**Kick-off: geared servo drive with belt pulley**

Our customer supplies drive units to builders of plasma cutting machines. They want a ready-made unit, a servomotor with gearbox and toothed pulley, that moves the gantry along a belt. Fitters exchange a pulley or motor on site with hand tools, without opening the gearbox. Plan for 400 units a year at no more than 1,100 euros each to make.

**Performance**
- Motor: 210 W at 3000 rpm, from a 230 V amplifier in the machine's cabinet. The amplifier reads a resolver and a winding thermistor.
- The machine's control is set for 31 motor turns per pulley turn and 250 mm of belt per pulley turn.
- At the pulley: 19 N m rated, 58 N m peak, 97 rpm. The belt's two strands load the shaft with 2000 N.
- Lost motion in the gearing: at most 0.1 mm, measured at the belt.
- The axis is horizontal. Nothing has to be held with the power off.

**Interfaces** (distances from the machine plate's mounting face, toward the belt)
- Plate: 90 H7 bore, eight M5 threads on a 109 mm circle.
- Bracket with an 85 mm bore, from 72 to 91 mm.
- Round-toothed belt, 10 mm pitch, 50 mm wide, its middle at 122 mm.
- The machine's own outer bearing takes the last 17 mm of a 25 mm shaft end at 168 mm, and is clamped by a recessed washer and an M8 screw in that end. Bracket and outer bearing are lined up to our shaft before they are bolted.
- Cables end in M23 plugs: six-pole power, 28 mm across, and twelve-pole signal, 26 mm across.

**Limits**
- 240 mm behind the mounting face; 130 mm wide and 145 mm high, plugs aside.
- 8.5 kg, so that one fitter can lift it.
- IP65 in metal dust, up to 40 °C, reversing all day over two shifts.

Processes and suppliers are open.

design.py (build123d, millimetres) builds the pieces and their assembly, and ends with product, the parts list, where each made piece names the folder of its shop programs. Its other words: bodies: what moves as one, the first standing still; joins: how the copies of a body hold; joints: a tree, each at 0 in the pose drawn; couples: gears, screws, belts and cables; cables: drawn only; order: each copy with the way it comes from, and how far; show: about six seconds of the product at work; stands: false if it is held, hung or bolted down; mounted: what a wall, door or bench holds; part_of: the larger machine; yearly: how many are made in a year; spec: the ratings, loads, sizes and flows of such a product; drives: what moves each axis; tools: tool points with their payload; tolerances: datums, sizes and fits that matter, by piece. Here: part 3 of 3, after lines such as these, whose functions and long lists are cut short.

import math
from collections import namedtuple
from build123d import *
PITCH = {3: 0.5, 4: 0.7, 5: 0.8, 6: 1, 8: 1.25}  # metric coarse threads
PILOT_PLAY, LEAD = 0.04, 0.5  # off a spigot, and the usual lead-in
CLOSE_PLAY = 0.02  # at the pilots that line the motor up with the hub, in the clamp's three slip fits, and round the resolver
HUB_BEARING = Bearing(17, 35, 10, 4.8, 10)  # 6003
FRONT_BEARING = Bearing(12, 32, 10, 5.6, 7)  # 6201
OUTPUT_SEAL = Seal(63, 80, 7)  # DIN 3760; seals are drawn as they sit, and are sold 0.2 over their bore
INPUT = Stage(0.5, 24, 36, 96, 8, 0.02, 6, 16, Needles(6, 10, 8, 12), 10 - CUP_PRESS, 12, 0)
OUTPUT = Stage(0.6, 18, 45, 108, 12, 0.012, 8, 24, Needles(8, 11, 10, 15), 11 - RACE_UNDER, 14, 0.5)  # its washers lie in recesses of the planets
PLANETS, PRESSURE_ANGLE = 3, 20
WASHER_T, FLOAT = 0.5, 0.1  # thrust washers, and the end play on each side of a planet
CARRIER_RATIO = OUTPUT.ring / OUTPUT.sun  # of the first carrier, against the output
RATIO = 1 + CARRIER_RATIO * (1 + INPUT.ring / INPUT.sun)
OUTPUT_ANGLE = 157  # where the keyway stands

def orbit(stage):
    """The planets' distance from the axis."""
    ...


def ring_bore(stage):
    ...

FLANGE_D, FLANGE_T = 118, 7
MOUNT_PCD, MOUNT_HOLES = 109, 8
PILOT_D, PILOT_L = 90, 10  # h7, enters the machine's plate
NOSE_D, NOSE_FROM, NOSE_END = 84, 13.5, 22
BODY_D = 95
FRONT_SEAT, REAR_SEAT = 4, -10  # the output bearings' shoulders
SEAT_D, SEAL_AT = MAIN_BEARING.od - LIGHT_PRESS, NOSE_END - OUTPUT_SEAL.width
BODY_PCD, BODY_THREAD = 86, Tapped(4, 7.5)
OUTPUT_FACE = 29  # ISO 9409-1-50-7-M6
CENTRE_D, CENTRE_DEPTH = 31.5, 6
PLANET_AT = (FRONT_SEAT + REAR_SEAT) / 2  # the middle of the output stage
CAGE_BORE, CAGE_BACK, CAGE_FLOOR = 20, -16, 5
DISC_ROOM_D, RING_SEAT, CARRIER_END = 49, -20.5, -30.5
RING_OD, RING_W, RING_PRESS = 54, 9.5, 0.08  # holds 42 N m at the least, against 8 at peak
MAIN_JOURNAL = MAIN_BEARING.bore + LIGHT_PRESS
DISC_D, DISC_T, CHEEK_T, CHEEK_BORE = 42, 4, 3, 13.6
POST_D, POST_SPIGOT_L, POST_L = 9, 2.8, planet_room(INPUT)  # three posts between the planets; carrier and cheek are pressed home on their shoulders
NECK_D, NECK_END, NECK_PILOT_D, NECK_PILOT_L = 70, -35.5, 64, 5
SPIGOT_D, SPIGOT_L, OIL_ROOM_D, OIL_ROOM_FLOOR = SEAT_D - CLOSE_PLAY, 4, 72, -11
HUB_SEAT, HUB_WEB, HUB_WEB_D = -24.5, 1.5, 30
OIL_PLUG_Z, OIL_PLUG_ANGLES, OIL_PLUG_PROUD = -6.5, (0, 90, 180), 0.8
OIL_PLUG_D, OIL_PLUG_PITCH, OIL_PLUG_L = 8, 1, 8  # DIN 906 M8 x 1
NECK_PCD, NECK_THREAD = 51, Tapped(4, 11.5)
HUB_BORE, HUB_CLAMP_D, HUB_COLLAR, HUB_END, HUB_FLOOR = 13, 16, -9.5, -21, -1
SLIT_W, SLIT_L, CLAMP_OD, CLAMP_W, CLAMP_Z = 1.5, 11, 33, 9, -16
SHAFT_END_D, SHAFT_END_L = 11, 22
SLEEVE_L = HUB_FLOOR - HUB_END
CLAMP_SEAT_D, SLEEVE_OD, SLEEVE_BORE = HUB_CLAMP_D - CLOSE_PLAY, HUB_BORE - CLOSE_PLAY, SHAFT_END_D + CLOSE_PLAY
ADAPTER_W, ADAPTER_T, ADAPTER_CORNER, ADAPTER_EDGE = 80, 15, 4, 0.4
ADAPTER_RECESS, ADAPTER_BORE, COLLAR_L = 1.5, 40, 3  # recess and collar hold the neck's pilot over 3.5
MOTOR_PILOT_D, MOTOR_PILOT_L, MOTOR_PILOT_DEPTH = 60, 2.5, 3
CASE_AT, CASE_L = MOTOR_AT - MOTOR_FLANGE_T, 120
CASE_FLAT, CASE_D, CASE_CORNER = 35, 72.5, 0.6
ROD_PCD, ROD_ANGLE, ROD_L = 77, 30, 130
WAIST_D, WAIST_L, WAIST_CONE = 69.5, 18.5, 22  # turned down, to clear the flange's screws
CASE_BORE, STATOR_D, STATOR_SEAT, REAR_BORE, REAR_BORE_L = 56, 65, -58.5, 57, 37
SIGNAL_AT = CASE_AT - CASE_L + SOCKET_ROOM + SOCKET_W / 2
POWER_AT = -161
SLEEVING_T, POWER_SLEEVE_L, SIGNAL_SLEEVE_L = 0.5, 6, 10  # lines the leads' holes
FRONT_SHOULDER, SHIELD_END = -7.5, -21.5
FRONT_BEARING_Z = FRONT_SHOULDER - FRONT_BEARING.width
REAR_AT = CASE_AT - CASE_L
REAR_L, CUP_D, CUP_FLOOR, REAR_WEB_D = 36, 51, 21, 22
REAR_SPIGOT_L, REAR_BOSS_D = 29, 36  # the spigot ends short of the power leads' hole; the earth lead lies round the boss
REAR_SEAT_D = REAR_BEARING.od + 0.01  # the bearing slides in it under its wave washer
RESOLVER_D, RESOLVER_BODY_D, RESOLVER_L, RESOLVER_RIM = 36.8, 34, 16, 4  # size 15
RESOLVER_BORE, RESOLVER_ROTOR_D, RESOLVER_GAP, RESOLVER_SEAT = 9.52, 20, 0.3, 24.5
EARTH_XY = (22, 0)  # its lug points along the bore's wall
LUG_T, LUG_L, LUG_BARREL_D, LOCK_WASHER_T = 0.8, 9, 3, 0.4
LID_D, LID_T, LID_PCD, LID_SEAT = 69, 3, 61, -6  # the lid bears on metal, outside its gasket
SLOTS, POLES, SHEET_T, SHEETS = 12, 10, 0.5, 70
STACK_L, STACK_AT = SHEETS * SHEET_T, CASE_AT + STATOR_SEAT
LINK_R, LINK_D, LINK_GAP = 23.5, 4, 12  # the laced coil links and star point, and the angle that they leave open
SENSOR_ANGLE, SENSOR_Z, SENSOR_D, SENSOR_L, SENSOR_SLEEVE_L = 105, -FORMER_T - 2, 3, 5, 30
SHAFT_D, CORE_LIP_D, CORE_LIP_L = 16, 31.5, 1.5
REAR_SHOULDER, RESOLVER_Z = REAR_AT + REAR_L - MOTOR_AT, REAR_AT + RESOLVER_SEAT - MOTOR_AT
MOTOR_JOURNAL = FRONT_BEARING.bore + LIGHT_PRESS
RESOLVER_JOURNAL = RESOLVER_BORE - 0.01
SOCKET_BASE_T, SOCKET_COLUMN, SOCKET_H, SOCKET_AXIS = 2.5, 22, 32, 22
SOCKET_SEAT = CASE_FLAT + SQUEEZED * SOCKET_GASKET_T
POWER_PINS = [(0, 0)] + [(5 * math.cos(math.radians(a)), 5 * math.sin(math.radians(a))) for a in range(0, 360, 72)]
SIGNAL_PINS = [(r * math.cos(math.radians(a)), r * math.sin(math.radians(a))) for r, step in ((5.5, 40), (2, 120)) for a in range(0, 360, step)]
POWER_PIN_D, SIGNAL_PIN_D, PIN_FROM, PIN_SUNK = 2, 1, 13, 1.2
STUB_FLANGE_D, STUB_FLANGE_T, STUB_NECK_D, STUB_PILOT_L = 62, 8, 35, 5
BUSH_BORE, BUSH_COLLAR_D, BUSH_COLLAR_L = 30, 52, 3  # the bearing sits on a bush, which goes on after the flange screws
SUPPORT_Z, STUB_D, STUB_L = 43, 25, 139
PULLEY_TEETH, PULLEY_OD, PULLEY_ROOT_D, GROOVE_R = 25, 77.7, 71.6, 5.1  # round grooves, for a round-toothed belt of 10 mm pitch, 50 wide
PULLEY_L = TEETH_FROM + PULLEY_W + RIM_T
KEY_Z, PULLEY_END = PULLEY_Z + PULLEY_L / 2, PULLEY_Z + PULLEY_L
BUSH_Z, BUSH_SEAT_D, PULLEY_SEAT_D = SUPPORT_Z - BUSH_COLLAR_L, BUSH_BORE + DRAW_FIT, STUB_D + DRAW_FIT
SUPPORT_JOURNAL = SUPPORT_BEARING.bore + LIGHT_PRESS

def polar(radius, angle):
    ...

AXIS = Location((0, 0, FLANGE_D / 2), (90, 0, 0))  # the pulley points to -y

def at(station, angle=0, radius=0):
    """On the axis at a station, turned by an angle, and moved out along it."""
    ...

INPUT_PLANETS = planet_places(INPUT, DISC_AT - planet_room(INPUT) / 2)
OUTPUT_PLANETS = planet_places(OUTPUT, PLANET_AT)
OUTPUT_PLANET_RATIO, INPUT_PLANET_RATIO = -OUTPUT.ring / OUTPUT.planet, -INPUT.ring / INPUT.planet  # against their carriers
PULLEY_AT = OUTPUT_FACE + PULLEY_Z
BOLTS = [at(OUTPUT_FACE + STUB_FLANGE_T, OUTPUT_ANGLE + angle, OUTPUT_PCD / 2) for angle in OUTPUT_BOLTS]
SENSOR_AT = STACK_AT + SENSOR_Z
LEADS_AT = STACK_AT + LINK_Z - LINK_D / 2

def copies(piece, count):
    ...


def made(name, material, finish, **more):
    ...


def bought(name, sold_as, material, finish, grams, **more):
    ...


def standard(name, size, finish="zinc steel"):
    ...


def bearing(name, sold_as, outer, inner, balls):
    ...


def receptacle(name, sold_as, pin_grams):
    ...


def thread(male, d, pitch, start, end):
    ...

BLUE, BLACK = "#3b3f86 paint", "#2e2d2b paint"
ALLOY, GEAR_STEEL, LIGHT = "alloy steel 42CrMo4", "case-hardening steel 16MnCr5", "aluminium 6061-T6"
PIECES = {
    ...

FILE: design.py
    **made("Rear lid", "aluminium 5052-H32", BLACK), **made("Lid gasket", "rubber NBR", "black rubber"),
    **made("Stator lamination", "electrical steel M400-50A", "dark grey steel"), **made("Coil former", "PA6-GF30 V0", "#e6dfc8 plastic"),
    **made("Motor shaft", ALLOY, "ground steel"), **made("Stub shaft", "steel C45", "bright steel"),
    **made("Pulley", LIGHT, "aluminium", set=True), **made("Pulley flange", "mild steel S235", "#55524d steel"),
    **made("Bearing bush", "steel C45", "bright steel"), **made("Carrier post", "steel C45", "steel"),
    **bearing("Output bearing", "angular contact ball bearing 71812, 60 x 78 x 10, 13.5 kN", 49, 43, 12),
    **bearing("Hub bearing", "deep groove ball bearing 6003-2Z C3, 17 x 35 x 10", 20, 13, 6),
    **bearing("Front bearing", "deep groove ball bearing 6201-2Z C3, 12 x 32 x 10", 20, 11, 6),
    **bearing("Rear bearing", "deep groove ball bearing 6001-2Z C3, 12 x 28 x 8", 12, 7, 3),
    **bearing("Support bearing", "deep groove ball bearing 6209-2Z C3, 45 x 85 x 19", 205, 130, 80),
    **bought("Output needles", "needle bearing, rollers and cage K8x11x10, 8 x 11 x 10, graded needles, 4.5 kN", "bearing steel 100Cr6", "bright steel", 1.8),
    **bought("Input needle cup", "drawn cup needle bearing HK0608, 6 x 10 x 8", "case-hardened sheet steel", "bright steel", 1.16),
    **bought("Input needles", "drawn cup needle bearing HK0608, 6 x 10 x 8", "bearing steel 100Cr6", "bright steel", 0.95),
    **bought("Output planet pin", "hardened dowel pin 8 h6 x 24 with M5 pulling thread, steel", "hardened steel, 60 HRC", "ground steel", 8),
    **bought("Input planet pin", "hardened dowel pin 6 h6 x 16, steel", "hardened steel, 60 HRC", "ground steel", 3.5),
    **bought("Flange dowel", "hardened dowel pin 6 m6 x 12, steel, ISO 8734", "hardened steel, 60 HRC", "blackened steel", 2.6),
    **bought("Output thrust washer", "shim ring 8 x 14 x 1, hardened steel, DIN 988", "spring steel", "steel", 0.8),
    **bought("Input thrust washer", "shim ring 6 x 12 x 0.5, hardened steel, DIN 988", "spring steel", "steel", 0.3),
    **bought("Carrier thrust washer", "shim ring 20 x 28 x 0.5, hardened steel, DIN 988", "spring steel", "steel", 1.2),
    **bought("Sun thrust washer", "shim ring 10 x 16 x 1, hardened steel, DIN 988", "spring steel", "steel", 1),
    **bought("Pulley spacer", "support washer 45 x 55 x 3, steel, DIN 988", "spring steel", "steel", 18.5),
    **bought("Output seal", "rotary shaft seal 63 x 80 x 7, type AS, FKM", "rubber FKM", "#35323a rubber", 28),
    **bought("Hub seal", "rotary shaft seal 20 x 35 x 7, type AS, FKM", "rubber FKM", "black rubber", 10),
    **bought("Motor seal", "rotary shaft seal 12 x 22 x 7, type AS, NBR", "rubber NBR", "black rubber", 4),
    **bought("Hub bore circlip", "bore circlip DIN 472 35 x 1.5, groove 37 x 1.6", "spring steel", "blackened spring steel", 3.3, flexible=True),
    **bought("Hub circlip", "shaft circlip DIN 471 17 x 1, groove 16.2 x 1.1", "spring steel", "blackened spring steel", 0.8, flexible=True),
    **bought("Motor bore circlip", "bore circlip DIN 472 32 x 1.2, groove 33.7 x 1.3", "spring steel", "blackened spring steel", 2.3, flexible=True),
    **bought("Motor shaft circlip", "shaft circlip DIN 471 12 x 1, groove 11.5 x 1.1", "spring steel", "blackened spring steel", 0.5, flexible=True),
    **bought("Clamp ring pin", "slotted spring pin ISO 8752 3 x 10, heavy duty, 6.32 kN", "spring steel", "oiled spring steel", 0.33, flexible=True),
    **bought("Wave washer", "wave spring washer for bearing 6001, 27.6 x 23 x 0.3, 40 N", "spring steel", "bright steel", 0.4, flexible=True),
    **bought("Oil plug", "taper screw plug DIN906 M8x1, steel, hexagon socket 4", "mild steel S235", "steel", 2.5, threads=thread(True, OIL_PLUG_D, OIL_PLUG_PITCH, 0, -OIL_PLUG_L)),
    **bought("Pulley key", "parallel key DIN6885 A 8 x 7 x 50, steel C45", "steel C45", "bright steel", 21),
    # Wire, paper and tape are bought on the reel, and are wound, folded and varnished in the shop
    **bought("Stator winding", "motor winding of enamelled copper wire 0.4, 12 coils of 80 turns in star, 230 V 210 W", "copper", "copper", 139),
    **bought("Slot liner", "aramid paper slot liner 0.25, class F", "aramid paper", "#e8e0b8 plastic", 0.3),
    **bought("Slot wedge", "aramid paper slot wedge and phase separator 0.2, class F", "aramid paper", "#e8e0b8 plastic", 0.15),
    **bought("Thermistor", "PTC thermistor 130 C, DIN 44081", "ceramic", "blue plastic", 0.05),
    **bought("Rotor magnet", "NdFeB arc magnet N38SH, R17.7 x R15.05 x 35, 35.5 degrees", "NdFeB", "nickel", 7.1),
    **bought("Rotor bandage", "resin-coated glass-fibre banding tape 0.3", "glass fibre", "#23231f plastic", 2.2),
    **bought("Resolver stator", "frameless resolver size 15, 7 V 10 kHz, one speed", "electrical steel", "steel", 62),
    **bought("Resolver rotor", "frameless resolver size 15, 7 V 10 kHz, one speed", "electrical steel", "copper", 25),
    **bought("Resolver cleat", "synchro cleat 7.5 for M3", "stainless steel 303", "steel", 0.5),
    **bought("Earth terminal", "bare ring terminal 1 mm2, M3", "copper, tinned", "tin", 0.5),
    **bought("Earth lock washer", "serrated lock washer DIN 6798 A 3.2 x 6 x 0.4", "spring steel", "zinc steel", 0.06),
    **bought("Power lead sleeve", "silicone sleeving 13 x 0.5, cut to 6", "silicone", "white rubber", 0.15),
    **bought("Signal lead sleeve", "silicone sleeving 13 x 0.5, cut to 10", "silicone", "white rubber", 0.25),
    **bought("Sensor lead sleeve", "silicone sleeve 3 x 0.5 x 30, shut at one end, 4 kV", "silicone", "white rubber", 0.2),
    **bought("Connector gasket", "flat gasket for M23 flange receptacle, 25 x 25 x 0.5", "rubber NBR", "black rubber", 0.3),
    **receptacle("Power connector", "M23 angled flange receptacle, power, 6 pins, 630 V 20 A, IP67", 0.5),
    **receptacle("Signal connector", "M23 angled flange receptacle, signal, 12 pins, 125 V 7 A, IP67", 0.11),
    **bought("Gearbox rating plate", "self-adhesive foil label 40 x 12", "aluminium foil", "aluminium", 0.3),
    **bought("Motor rating plate", "self-adhesive foil label 53 x 20", "polyester foil", "white plastic", 0.4),
    **standard("Housing O-ring", "ORING 75x1.5", "black rubber"), **standard("Front O-ring", "ORING 62x1.5", "black rubber"),
    **standard("Rear O-ring", "ORING 54x1.5", "black rubber"), **standard("Plug O-ring", "ORING 6.3x1", "black rubber"),
    **standard("Housing screw", "ISO4762 M4x25", BLUE), **standard("Adapter screw", "ISO4762 M4x16"), **standard("Clamp screw", "ISO4762 M4x16 12.9", "blackened steel"),
    **standard("Motor screw", "ISO4762 M5x16", "#7d6f52 zinc steel"),
    **bought("Tie rod", f"motor tie screw M4 x {ROD_L}, hexagon socket, 8.8", "bolt steel 23MnB4", "#7d6f52 zinc steel", 14, threads=thread(True, 4, PITCH[4], 20 - ROD_L, -ROD_L)),
    **standard("Lid screw", "ISO4762 M3x8"), **standard("Cleat screw", "ISO4762 M3x8"), **standard("Connector screw", "ISO7380 M3x8", "#7d6f52 zinc steel"),
    **standard("Earth screw", "ISO4762 M3x8"), **standard("Resolver nut, thread lock", "ISO4035 M8"),
    **standard("Flange screw", "ISO4762 M6x20"), **standard("Flange washer", "ISO7089 M6"),
}


def point(place, *local):
    """A point of a placed frame, in the product's coordinates."""
    return [round(v, 3) + 0 for v in (place * Pos(*local)).position]


def way(place, *local):
    """A direction of a placed frame, in the product's coordinates."""
    return [round(v, 4) + 0 for v in (place * Pos(*local)).position - place.position]


FRONT, REAR, UP = way(AXIS, 0, 0, 1), way(AXIS, 0, 0, -1), [0, 0, 1]
SHEET_COPIES, MAGNET_COPIES = copies("Stator lamination", SHEETS), copies("Rotor magnet", POLES)


def rings(name, k=1):
    return [f"{name} {part}-{k}" for part in ("outer ring", "inner ring", "balls")]


def planet_set(stage, k):
    return [f"{stage} needles-{k}", f"{stage} planet pin-{k}", f"{stage} thrust washer-{2 * k - 1}", f"{stage} thrust washer-{2 * k}"]


EACH_PLANET = range(1, PLANETS + 1)

BODIES = {  # balls, needles and thrust washers turn at speeds of their own, and go here with their shaft or pin
    "frame": ["Gear housing-1"],
    "output": [
        "Output carrier-1", "Bearing nut-1", "Input ring gear-1", *rings("Output bearing", 1)[1:], *rings("Output bearing", 2)[1:],
        *(copy for k in EACH_PLANET for copy in planet_set("Output", k)), "Stub shaft-1", "Flange dowel-1",
        *copies("Flange washer", len(BOLTS)), *copies("Flange screw", len(BOLTS)), *rings("Support bearing")[1:],
        "Bearing bush-1", "Pulley spacer-1", "Pulley key-1", "Pulley-1", *copies("Pulley flange", 2)],
    "first carrier": [
        "First carrier-1", "Carrier cheek-1", *copies("Carrier post", PLANETS), "Output sun-1", "Carrier thrust washer-1",
        *(copy for k in EACH_PLANET for copy in planet_set("Input", k))],
    "rotor": [
        "Motor shaft-1", *MAGNET_COPIES, "Rotor bandage-1", *rings("Front bearing")[1:], *rings("Rear bearing")[1:], "Motor shaft circlip-1",
        "Resolver rotor-1", "Resolver nut, thread lock-1", "Clamping hub-1", "Reducing sleeve-1", "Clamp ring-1", "Clamp screw-1",
        "Clamp ring pin-1", *rings("Hub bearing")[1:], "Hub circlip-1", "Input sun-1", "Sun thrust washer-1"],
    **{f"output planet {k}": [f"Output planet-{k}"] for k in EACH_PLANET},
    **{f"input planet {k}": [f"Input planet-{k}", f"Input needle cup-{k}"] for k in EACH_PLANET},
}


def hinge(name, on, place):
    return {"name": name, "type": "hinge", "on": on, "moves": name, "at": point(place, 0, 0, 0), "axis": FRONT}


JOINTS = [
    hinge("output", "frame", at(PLANET_AT)), hinge("first carrier", "output", at(CAGE_BACK)), hinge("rotor", "frame", at(STACK_AT)),
    *(hinge(f"output planet {k}", "output", OUTPUT_PLANETS[k - 1]) for k in EACH_PLANET),
    *(hinge(f"input planet {k}", "first carrier", INPUT_PLANETS[k - 1]) for k in EACH_PLANET)]
COUPLES = [
    *({"follows": f"output planet {k}", "drive": "output", "ratio": OUTPUT_PLANET_RATIO, "between": [f"Output planet-{k}", "Gear housing-1"]} for k in EACH_PLANET),
    {"follows": "first carrier", "drive": "output planet 1", "ratio": -OUTPUT.planet / OUTPUT.sun, "between": ["Output sun-1", "Output planet-1"]},
    *({"follows": f"input planet {k}", "drive": "first carrier", "ratio": INPUT_PLANET_RATIO, "between": [f"Input planet-{k}", "Input ring gear-1"]} for k in EACH_PLANET),
    {"follows": "rotor", "drive": "input planet 1", "ratio": RATIO / (CARRIER_RATIO * INPUT_PLANET_RATIO), "between": ["Input sun-1", "Input planet-1"]}]

JOINS = [
    *([f"Output bearing outer ring-{k}", "Gear housing-1", "press"] for k in (1, 2)),
    *([f"Output bearing inner ring-{k}", "Output carrier-1", "press"] for k in (1, 2)),
    ["Output seal-1", "Gear housing-1", "press"], ["Input ring gear-1", "Output carrier-1", "press"],
    ["Output sun-1", "First carrier-1", "press"],  # the spline's flanks carry the torque, and its pressed tips centre it
    *([f"Input needle cup-{k}", f"Input planet-{k}", "press"] for k in EACH_PLANET),
    *([f"Output planet pin-{k}", "Output carrier-1", "press"] for k in EACH_PLANET),
    *([f"{pin}-{k}", plate, "press"] for pin in ("Input planet pin", "Carrier post") for k in EACH_PLANET for plate in ("First carrier-1", "Carrier cheek-1")),
    ["Input sun-1", "Clamping hub-1", "press"], ["Hub bearing inner ring-1", "Clamping hub-1", "press"], ["Hub seal-1", "Input housing-1", "press"],
    # One screw of class 12.9, tightened to 4.2 N m (780 of 1080 MPa), squeezes ring, hub and sleeve together onto the shaft: they hold 9 N m, against 2 at peak.
    ["Clamp ring-1", "Clamping hub-1", "clamp"], ["Clamping hub-1", "Reducing sleeve-1", "clamp"], ["Reducing sleeve-1", "Motor shaft-1", "clamp"],
    ["Clamp ring pin-1", "Clamp ring-1", "press"],
    ["Plug O-ring-1", "Adapter plate-1", "press"], ["Gearbox rating plate-1", "Adapter plate-1", "glue"], ["Motor rating plate-1", "Motor housing-1", "glue"],
    *([one, other, "weld"] for one, other in zip(SHEET_COPIES, SHEET_COPIES[1:])),  # three seams run along the whole stack
    *([sheet, "Motor housing-1", "press"] for sheet in SHEET_COPIES),  # the stack drops into the heated housing, which shrinks onto it
    *(["Stator winding-1", former, "tie"] for former in copies("Coil former", 2)), ["Thermistor-1", "Sensor lead sleeve-1", "press"],
    ["Sensor lead sleeve-1", "Stator winding-1", "glue"], *([f"Slot wedge-{k + 1}", f"Slot liner-{k + 1}", "glue"] for k in range(SLOTS)),
    *([liner, "Stator winding-1", "glue"] for liner in copies("Slot liner", SLOTS)),  # by the winding's varnish
    *([magnet, "Motor shaft-1", "glue"] for magnet in MAGNET_COPIES),
    *(["Rotor bandage-1", magnet, "glue"] for magnet in MAGNET_COPIES),  # by the tape's own resin, cured on the rotor
    *([f"{end} bearing inner ring-1", "Motor shaft-1", "press"] for end in ("Front", "Rear")), ["Motor seal-1", "Front shield-1", "press"],
    *([f"{name} connector insert-1", copy, "press"] for name, pins in (("Power", POWER_PINS), ("Signal", SIGNAL_PINS))  # sold latched together
      for copy in (f"{name} connector elbow-1", f"{name} connector nose-1", *copies(f"{name} connector pin", len(pins)))),
    ["Power lead sleeve-1", "Motor housing-1", "press"], ["Signal lead sleeve-1", "Motor housing-1", "press"],
    ["Flange dowel-1", "Output carrier-1", "press"], ["Bearing bush-1", "Stub shaft-1", "press"], ["Support bearing inner ring-1", "Bearing bush-1", "press"],
    ["Pulley-1", "Stub shaft-1", "press"], *(["Pulley-1", flange, "stake"] for flange in copies("Pulley flange", 2)),
    ["Bearing nut-1", "Output carrier-1", "glue"], ["Resolver nut, thread lock-1", "Motor shaft-1", "glue"], ["Clamp screw-1", "Clamp ring-1", "glue"],
    *([screw, tapped_piece, "glue"] for name, count, tapped_piece in (
        ("Flange screw", len(BOLTS), "Output carrier-1"), ("Housing screw", 4, "Gear housing-1"), ("Adapter screw", 4, "Input housing-1"),
        ("Motor screw", 4, "Adapter plate-1"), ("Tie rod", 4, "Front shield-1"), ("Cleat screw", 3, "Rear shield-1"),
        ("Lid screw", 4, "Rear shield-1"), ("Connector screw", 8, "Motor housing-1")) for screw in copies(name, count)),
]


def put(what, side=None, travel=30, **more):
    return {"put": [what] if isinstance(what, str) else what, **({"from": side, "travel": travel} if side else {}), **more}


def group(name, *steps):
    return {"group": name, "steps": list(steps)}


def sidestep(copy, side, travel, outward):
    """A screw that is brought in from the side, since something stands over its head."""
    return put(copy, path=[[travel * v for v in side], [30 * v for v in outward]])


def planet_group(stage, k, *more):
    cup = [f"Input needle cup-{k}"] if stage == "Input" else []
    return group(f"{stage.lower()} planet {k}", put(f"{stage} planet-{k}"), put([*cup, f"{stage} needles-{k}"], FRONT, 15), *more)


def socket_steps(name, pins, k):
    parts = [f"{name} {part}-1" for part in ("elbow", "nose", "insert")] + copies(f"{name} pin", len(pins))
    return [put(f"Connector gasket-{k}", UP, 40), put(parts, UP, 40), put(copies("Connector screw", 4 * k)[-4:], UP, 45)]


ORDER = [
    group("stator", put(SHEET_COPIES[0]), *(put(sheet, FRONT, 10) for sheet in SHEET_COPIES[1:]), put("Coil former-1", FRONT, 10), put("Coil former-2", REAR, 10),
          put(copies("Slot liner", SLOTS), FRONT, 50), put("Stator winding-1", in_place="wound"), put(copies("Slot wedge", SLOTS), FRONT, 55),
          put("Sensor lead sleeve-1", REAR, 10), put("Thermistor-1", REAR, 35)),
    group("rear shield", put("Rear shield-1"), put("Rear O-ring-1", FRONT, 40), put("Wave washer-1", FRONT, 15),
          put("Earth terminal-1", FRONT, 10), put("Earth lock washer-1", FRONT, 10), put("Earth screw-1", FRONT, 15)),
    group("shaft", put("Motor shaft-1"), *(put(magnet, FRONT, 90) for magnet in MAGNET_COPIES), put("Rotor bandage-1", in_place="wound"), put(rings("Rear bearing"), REAR, 40)),
    group("rotor", put("Front shield-1"), put("Front O-ring-1", REAR, 20), put(rings("Front bearing"), REAR, 20), put("Motor bore circlip-1", REAR, 10),
          put("@shaft", REAR, 50), put("Motor shaft circlip-1", FRONT, 35), put("Motor seal-1", FRONT, 30)),
    # The leads are drawn out through the sleeved holes before the rear shield slides in; their crimped pins click into the receptacles.
    group("motor", put("Motor housing-1"), put("@stator", FRONT, 100), put(["Power lead sleeve-1", "Signal lead sleeve-1"], UP, 20),
          put("@rear shield", REAR, 45), put("@rotor", FRONT, 135), put(copies("Tie rod", 4), REAR, ROD_L + 5),
          put("Resolver rotor-1", REAR, 35), put("Resolver nut, thread lock-1", REAR, 20), put("Resolver stator-1", REAR, 35),  # a collet holds the shaft's end
          *socket_steps("Power connector", POWER_PINS, 1), *socket_steps("Signal connector", SIGNAL_PINS, 2),
          # Direct current in two phases holds the rotor on a pole, and the resolver is turned to its zero before the cleats are tightened.
          put(copies("Resolver cleat", 3), REAR, 35), put(copies("Cleat screw", 3), REAR, 40),
          put("Lid gasket-1", REAR, 10), put("Rear lid-1", REAR, 10), put(copies("Lid screw", 4), REAR, 15), put("Motor rating plate-1", [1, 0, 0], 10)),
    # Grease holds an output planet's needle cage in its bore and its washers in its recesses, and they go into their window as one.
    *(planet_group("Output", k, *(put(washer, side, 5) for washer, side in zip(planet_set("Output", k)[2:], (FRONT, REAR)))) for k in EACH_PLANET),
    group("output carrier", put("Output carrier-1"), put(rings("Output bearing", 1), REAR, 50),
          *(put(f"@output planet {k}", way(OUTPUT_PLANETS[k - 1], 1, 0, 0), 30) for k in EACH_PLANET),
          put(copies("Output planet pin", PLANETS), REAR, 45), put("Input ring gear-1", REAR, 15),
          put("Flange dowel-1", FRONT, 15)),  # pressed while the carrier's rear end can stand on the anvil, so that no bearing takes the force
    *(planet_group("Input", k) for k in EACH_PLANET),
    group("first stage", put("First carrier-1"), put("Output sun-1", FRONT, 15), put(copies("Carrier post", PLANETS), REAR, 10), put(copies("Input planet pin", PLANETS), REAR, 20),
          put(copies("Input thrust washer", 2 * PLANETS)[::2], REAR, 15), *(put(f"@input planet {k}", REAR, 15) for k in EACH_PLANET),
          put(copies("Input thrust washer", 2 * PLANETS)[1::2], REAR, 10), put("Carrier cheek-1", REAR, 10), put("Carrier thrust washer-1", FRONT, 25)),
    group("hub", put("Input sun-1"), put("Sun thrust washer-1", REAR, 15), put("Clamping hub-1", REAR, 20)),
    group("input housing", put("Input housing-1"), put(rings("Hub bearing"), FRONT, 35), put("Hub bore circlip-1", FRONT, 25), put("@hub", REAR, 45),
          put("Hub circlip-1", FRONT, 25), put("Hub seal-1", REAR, 25), put("Housing O-ring-1", FRONT, 10)),
    group("plug", put("Access plug-1"), put("Plug O-ring-1", [1, 0, 0], 10)),
    group("clamp", put("Clamp ring-1"), put("Clamp screw-1", [-1, 0, 0], 30)),
    group("support", put("Bearing bush-1"), put(rings("Support bearing"), FRONT, 25)),
    group("pulley", put("Pulley-1"), put("Pulley flange-1", REAR, 10), put("Pulley flange-2", FRONT, 10)),
    put("Gear housing-1"), put("@output carrier", FRONT, 60), put(rings("Output bearing", 2), REAR, 25), put("Bearing nut-1", REAR, 20), put("Output seal-1", FRONT, 20),
    put("@first stage", REAR, 40), put("@input housing", REAR, 20), put(copies("Housing screw", 4), REAR, 30),
    # 40 ml of gear oil go in at the top, up to the side holes, before the plugs are set with sealant; the oil is no piece
    *(put(f"Oil plug-{k + 1}", way(at(0, angle), 1, 0, 0), 15) for k, angle in enumerate(OIL_PLUG_ANGLES)),
    put("Reducing sleeve-1", REAR, 25), put("@clamp", REAR, 15), put("Clamp ring pin-1", UP, 45),
    # Both faces of the adapter take a film of flange sealant
    put("Adapter plate-1", REAR, 20), put(copies("Adapter screw", 4), REAR, 30), put("@motor", REAR, 30),
    *(sidestep(f"Motor screw-{k + 1}", REAR, 17, way(at(0, 45 + 90 * k), 1, 0, 0)) for k in range(4)),
    # The output is turned until the clamp's screw faces the access hole; it is tightened there, after the motor's screws.
    put("@plug", [-1, 0, 0], 10), put("Gearbox rating plate-1", UP, 10),  # the plug's O-ring goes in greased
    put("Stub shaft-1", FRONT, 10),
    put(copies("Flange washer", len(BOLTS)), FRONT, 135), put(copies("Flange screw", len(BOLTS)), FRONT, 155), put("@support", FRONT, 105),
    put("Pulley spacer-1", FRONT, 80), put("Pulley key-1", way(at(0, OUTPUT_ANGLE), 1, 0, 0), 10), put("@pulley", FRONT, 80),
]

# Rails. The amplifier, with its fuses, its current limit and the stop circuit, stands in the machine's cabinet, and is left out.
#   Motor: 325 V link, three phases of 1 A at the rated load and 2.6 A peak, by power pins U, V, W and three 0.75 mm2 leads to the winding's links.
#   Earth: the middle power pin, by a 0.75 mm2 lead to a locked screw of its own on the rear shield. Two pins are spare, since there is no brake.
#   Joint faces and threads are masked from paint, so that they carry the earth on to housings, lid, receptacles and gearbox.
#   Resolver: 7 V, 10 kHz, 50 mA from the amplifier, by six signal pins (excitation, sine and cosine pairs) and six 0.14 mm2 leads.
#   Thermistor: under 2.5 V from the amplifier's trip input, by two signal pins and two sleeved 0.14 mm2 leads in the rear shield's slot.
POWER_LEAD, SIGNAL_LEAD, LEAD_BEND, LEAD_SPREAD = 1.8, 0.9, 6, 0.75
ALONG, RISING, OUTWARD = (0, 0, -1), (0, 1, 0), (1, 0, 0)


def riser(station, pin):
    """Where a pin's lead stands in the housing's hole: (x, station)."""
    return -LEAD_SPREAD * pin[1], station - pin[0]


def lead(d, colour, station, pin, *start):
    """From its start inside the motor, up through the housing and round the elbow to its pin."""
    (x, z), height = riser(station, pin), SOCKET_SEAT + SOCKET_AXIS + pin[1]
    stops = [*start, ((x, height - LEAD_BEND, z), RISING), ((x + LEAD_BEND, height, z), OUTWARD), ((PIN_FROM, height, z), OUTWARD)]
    return {"d": d, "finish": f"{colour} plastic", "through": [["frame", point(AXIS, *spot), way(AXIS, *heading)] for spot, heading in stops]}


def phase_lead(colour, pin):
    x, z = riser(POWER_AT, pin)
    return lead(POWER_LEAD, colour, POWER_AT, pin, ((x, LINK_R, LEADS_AT), ALONG), ((x, LINK_R, z + LEAD_BEND), ALONG), ((x, LINK_R + LEAD_BEND, z), RISING))


def resolver_lead(colour, pin):
    x, z = riser(SIGNAL_AT, pin)
    return lead(SIGNAL_LEAD, colour, SIGNAL_AT, pin, ((x, math.sqrt(RESOLVER_BODY_D**2 / 4 - x * x), z), RISING))


def sensor_lead(colour, pin, side):
    (x, z), (sleeve_x, sleeve_y) = riser(SIGNAL_AT, pin), polar(LINK_R, SENSOR_ANGLE)
    in_sleeve = [((sleeve_x + side, sleeve_y, SENSOR_AT - along), ALONG) for along in (SLEEVING_T + SENSOR_L, SENSOR_SLEEVE_L)]
    return lead(SIGNAL_LEAD, colour, SIGNAL_AT, pin, *in_sleeve, ((x, CASE_FLAT - POWER_SLEEVE_L, z), RISING))


LUG_AT = REAR_AT + REAR_SPIGOT_L + LUG_BARREL_D / 2 + 0.1
EARTH_LEAD = [  # from its lug, round the bearing's boss, and up the middle of the hole
    ((EARTH_XY[0], EARTH_XY[1] + LUG_L, LUG_AT), RISING), ((*polar(LINK_R + 0.5, 50), LUG_AT), (*polar(1, 150), 0)),
    ((*polar(LINK_R - 1, 78), LUG_AT + 3), (-0.7, 0.1, 0.7)), ((0, CASE_FLAT - 3, POWER_AT), RISING)]
CABLES = [
    *(phase_lead(colour, POWER_PINS[k]) for colour, k in (("black", 3), ("brown", 4), ("grey", 5))),
    lead(POWER_LEAD, "green", POWER_AT, POWER_PINS[0], *EARTH_LEAD),
    *(resolver_lead(colour, SIGNAL_PINS[k]) for colour, k in (("red", 0), ("black", 1), ("yellow", 7), ("blue", 8), ("white", 9), ("green", 11))),
    sensor_lead("orange", SIGNAL_PINS[3], -0.6), sensor_lead("orange", SIGNAL_PINS[4], 0.6),
]


def spot(d, z, angle=45):
    """A point of a round face, or of a flat one at that diameter."""
    return [*(round(v, 3) for v in polar(d / 2, angle)), z]


def fit(d, z, size, angle=45, **more):
    return {"at": spot(d, z, angle), "size": size, **more}


def pin_bores(stage, z):
    return [{"at": [*polar(orbit(stage), 360 / PLANETS * k), z], "position": 0.02} for k in range(PLANETS)]


def ring_teeth(stage, z):
    """A ring's teeth are its datum: its seats are ground true to them."""
    return fit(ring_bore(stage), z, "H8", 180 / stage.ring)


def drawing(face, register, *features, general="ISO 2768-fH"):
    """The face on which a piece seats and the fit that centres it are its datums."""
    return {"general": general, "datums": [face, register["at"]], "features": [register, *features]}


def planet_drawing(stage, **finish):
    side = stage.module * (stage.planet - 4)
    return drawing(spot(side, -stage.width / 2), fit(stage.bore, 0, "JS5", **finish), {"at": spot(side, stage.width / 2), "place": 0.03})


TOLERANCES = {  # each band lies on the size as drawn
    "Gear housing": drawing(
        spot(BODY_D, 0), ring_teeth(OUTPUT, PLANET_AT), fit(SEAT_D, FRONT_SEAT + 5, "JS5", position=0.01), fit(SEAT_D, REAR_SEAT - 5, "JS5", position=0.01),
        fit(PILOT_D, PILOT_L / 2, "h7", ra=0.8)),
    "Output carrier": drawing(
        spot(CENTRE_D + 6, OUTPUT_FACE), fit(MAIN_JOURNAL, FRONT_SEAT + 5, "h5"), fit(OUTPUT_SEAL.bore, NOSE_END, "h7", ra=0.4),
        fit(RING_OD, RING_SEAT - RING_W / 2, "H6", position=0.01), fit(CENTRE_D, OUTPUT_FACE - CENTRE_DEPTH / 2, "H7"), *pin_bores(OUTPUT, CAGE_BACK + 3)),
    "Input ring gear": drawing(spot(RING_OD - 3, 0), ring_teeth(INPUT, -RING_W / 2), fit(RING_OD + RING_PRESS, -RING_W / 2, "js5", position=0.01)),
    "Output planet": planet_drawing(OUTPUT, ra=0.2), "Input planet": planet_drawing(INPUT),
    "First carrier": drawing(spot(DISC_D - 2, 0), fit(CAGE_BORE - 2 * FLOAT, 2 * DISC_T, "h7"), *pin_bores(INPUT, DISC_T / 2)),
    "Carrier post": drawing(spot(POST_D - 1, 0), fit(INPUT.pin, -1, "js6"), fit(INPUT.pin, POST_L + 1, "js6"), {"at": spot(POST_D - 1, POST_L), "place": 0.03}),
    "Input housing": drawing(
        spot(BODY_PCD, 0, 20), fit(SPIGOT_D, SPIGOT_L - 1, "js6"), fit(HUB_BEARING.od, HUB_SEAT + 5, "JS6", position=0.025),
        fit(NECK_PILOT_D - CLOSE_PLAY, NECK_END + NECK_PILOT_L / 2, "js6", position=0.025)),
    "Adapter plate": drawing(
        spot(NECK_PCD, ADAPTER_T - ADAPTER_RECESS), fit(NECK_PILOT_D, ADAPTER_T, "H6"), fit(MOTOR_PILOT_D, MOTOR_PILOT_DEPTH / 2, "H6", position=0.02)),
    "Clamping hub": drawing(
        spot(HUB_BEARING.bore + 1, 0), fit(HUB_BEARING.bore, HUB_BEARING.width / 2, "js5"), fit(HUB_BORE, HUB_FLOOR - 4, "H6", position=0.02),
        fit(CLAMP_SEAT_D, CLAMP_Z, "js6")),
    "Reducing sleeve": drawing(spot(SLEEVE_BORE + 0.9, 0), fit(SLEEVE_OD, -SLEEVE_L / 2, "js6"), fit(SLEEVE_BORE, -SLEEVE_L / 2, "JS6")),
    "Clamp ring": drawing(spot(CLAMP_OD - 6, CLAMP_W / 2), fit(HUB_CLAMP_D, 0, "H7")),
    "Front shield": drawing(
        spot(MOTOR_PILOT_D + 8, 0), fit(MOTOR_PILOT_D - CLOSE_PLAY, 1, "js6"), fit(FRONT_BEARING.od, FRONT_BEARING_Z + 5, "JS6", position=0.02),
        fit(STATOR_D - PILOT_PLAY, SHIELD_END + 5, "js7")),
    "Rear shield": drawing(
        spot(LID_D, 0, 0), fit(REAR_BORE - PILOT_PLAY, CUP_FLOOR, "js7", 0), fit(REAR_SEAT_D, REAR_L - 4, "H6", position=0.02),
        fit(RESOLVER_D + CLOSE_PLAY, RESOLVER_SEAT - 1, "H7")),
    "Motor housing": drawing(
        spot((STATOR_D + WAIST_D) / 2, 0), fit(STATOR_D, STATOR_SEAT / 2, "JS7"), fit(REAR_BORE, 10 - CASE_L, "H7"),
        {"at": spot(STATOR_D, -CASE_L, 90), "place": 0.1}, general="ISO 2768-mK"),
    "Motor shaft": drawing(
        spot(SHAFT_D - 2, FRONT_BEARING_Z), fit(MOTOR_JOURNAL, FRONT_BEARING_Z + 5, "h5", ra=0.4), fit(MOTOR_JOURNAL, REAR_SHOULDER - 4, "h5"),
        fit(SHAFT_END_D, SHAFT_END_L / 2, "js6"), fit(RESOLVER_JOURNAL, RESOLVER_Z - 5, "js6")),
    "Stub shaft": drawing(
        spot(CENTRE_D + 6, 0), fit(CENTRE_D - PILOT_PLAY, -STUB_PILOT_L / 2, "js7"), fit(BUSH_SEAT_D, SUPPORT_Z + 10, "js5"), fit(PULLEY_SEAT_D, KEY_Z, "js5", 90)),
    "Bearing bush": drawing(spot(BUSH_COLLAR_D - 8, BUSH_Z), fit(BUSH_BORE, SUPPORT_Z + 10, "JS5"), fit(SUPPORT_JOURNAL, SUPPORT_Z + 10, "js5")),
    "Pulley": drawing(spot(STUB_D + 3, 0, 90), fit(STUB_D, PULLEY_L / 2, "JS6", 90), general="ISO 2768-mK"),
}

# N m at the pulley. The teeth pass 94%, and seals, bearings and oil drag 0.15 at the motor, which so gives 0.8 rated and 2.1 at peak.
# At 0.8 N m the winding carries 1 A (8 A/mm2) and loses 18 W, and the air gap's shear is 11 kPa.
RATED_TORQUE, PEAK_TORQUE, MOTOR_RPM = 19, 58, 3000
BELT_AT, BELT_TENSION = PULLEY_AT + PULLEY_L / 2, 2000  # N on the shaft, from both strands
product = {
    "name": "Geared servo drive with belt pulley",
    "yearly": 400,
    "part_of": "plasma cutting machine",
    "stands": False,
    "mounted": ["Gear housing-1", "Support bearing outer ring-1"],  # in the machine's plate and its bracket
    "pieces": PIECES,
    "bodies": BODIES,
    "joins": JOINS,
    "joints": JOINTS,
    "couples": COUPLES,
    "drives": [{"joint": "output", "by": ["Stator winding-1", "Motor shaft-1"], "rated": RATED_TORQUE, "peak": PEAK_TORQUE, "speed": round(6 * MOTOR_RPM / RATIO), "brake": False}],
    # The drive lifts nothing: its payload is the belt's rated pull of 480 N, rounded up and hung on the rim
    "tools": [{"on": "Pulley-1", "at": point(at(BELT_AT, OUTPUT_ANGLE), PULLEY_OD / 2, 0, 0), "payload_kg": 50}],
    "cables": CABLES,
    "tolerances": TOLERANCES,
    "order": ORDER,
    "show": [{"move": {"output": 360}, "seconds": 2.5}, {"move": {"output": 180}, "seconds": 1.5}, {"move": {"output": 0}, "seconds": 2}],
    "spec": {
        "size": [FLANGE_D, 380, 130], "grams": 7500,
        "watts": 210, "rpm": MOTOR_RPM,  # at the motor's shaft
        "volts": 230,  # at the amplifier's input; the motor gets three pulsed phases from its link
        "ip": 65,  # with both cable plugs on
        "mates": [["Gear housing-1", f"PCD {MOUNT_PCD}"]],
        "loads": [{"joint": "output", "newton_metres": RATED_TORQUE},
                  {"on": "Pulley-1", "newtons": BELT_TENSION, "way": [1, 0, 0], "at": point(at(BELT_AT), -PULLEY_OD / 2, 0, 0)}]},
}
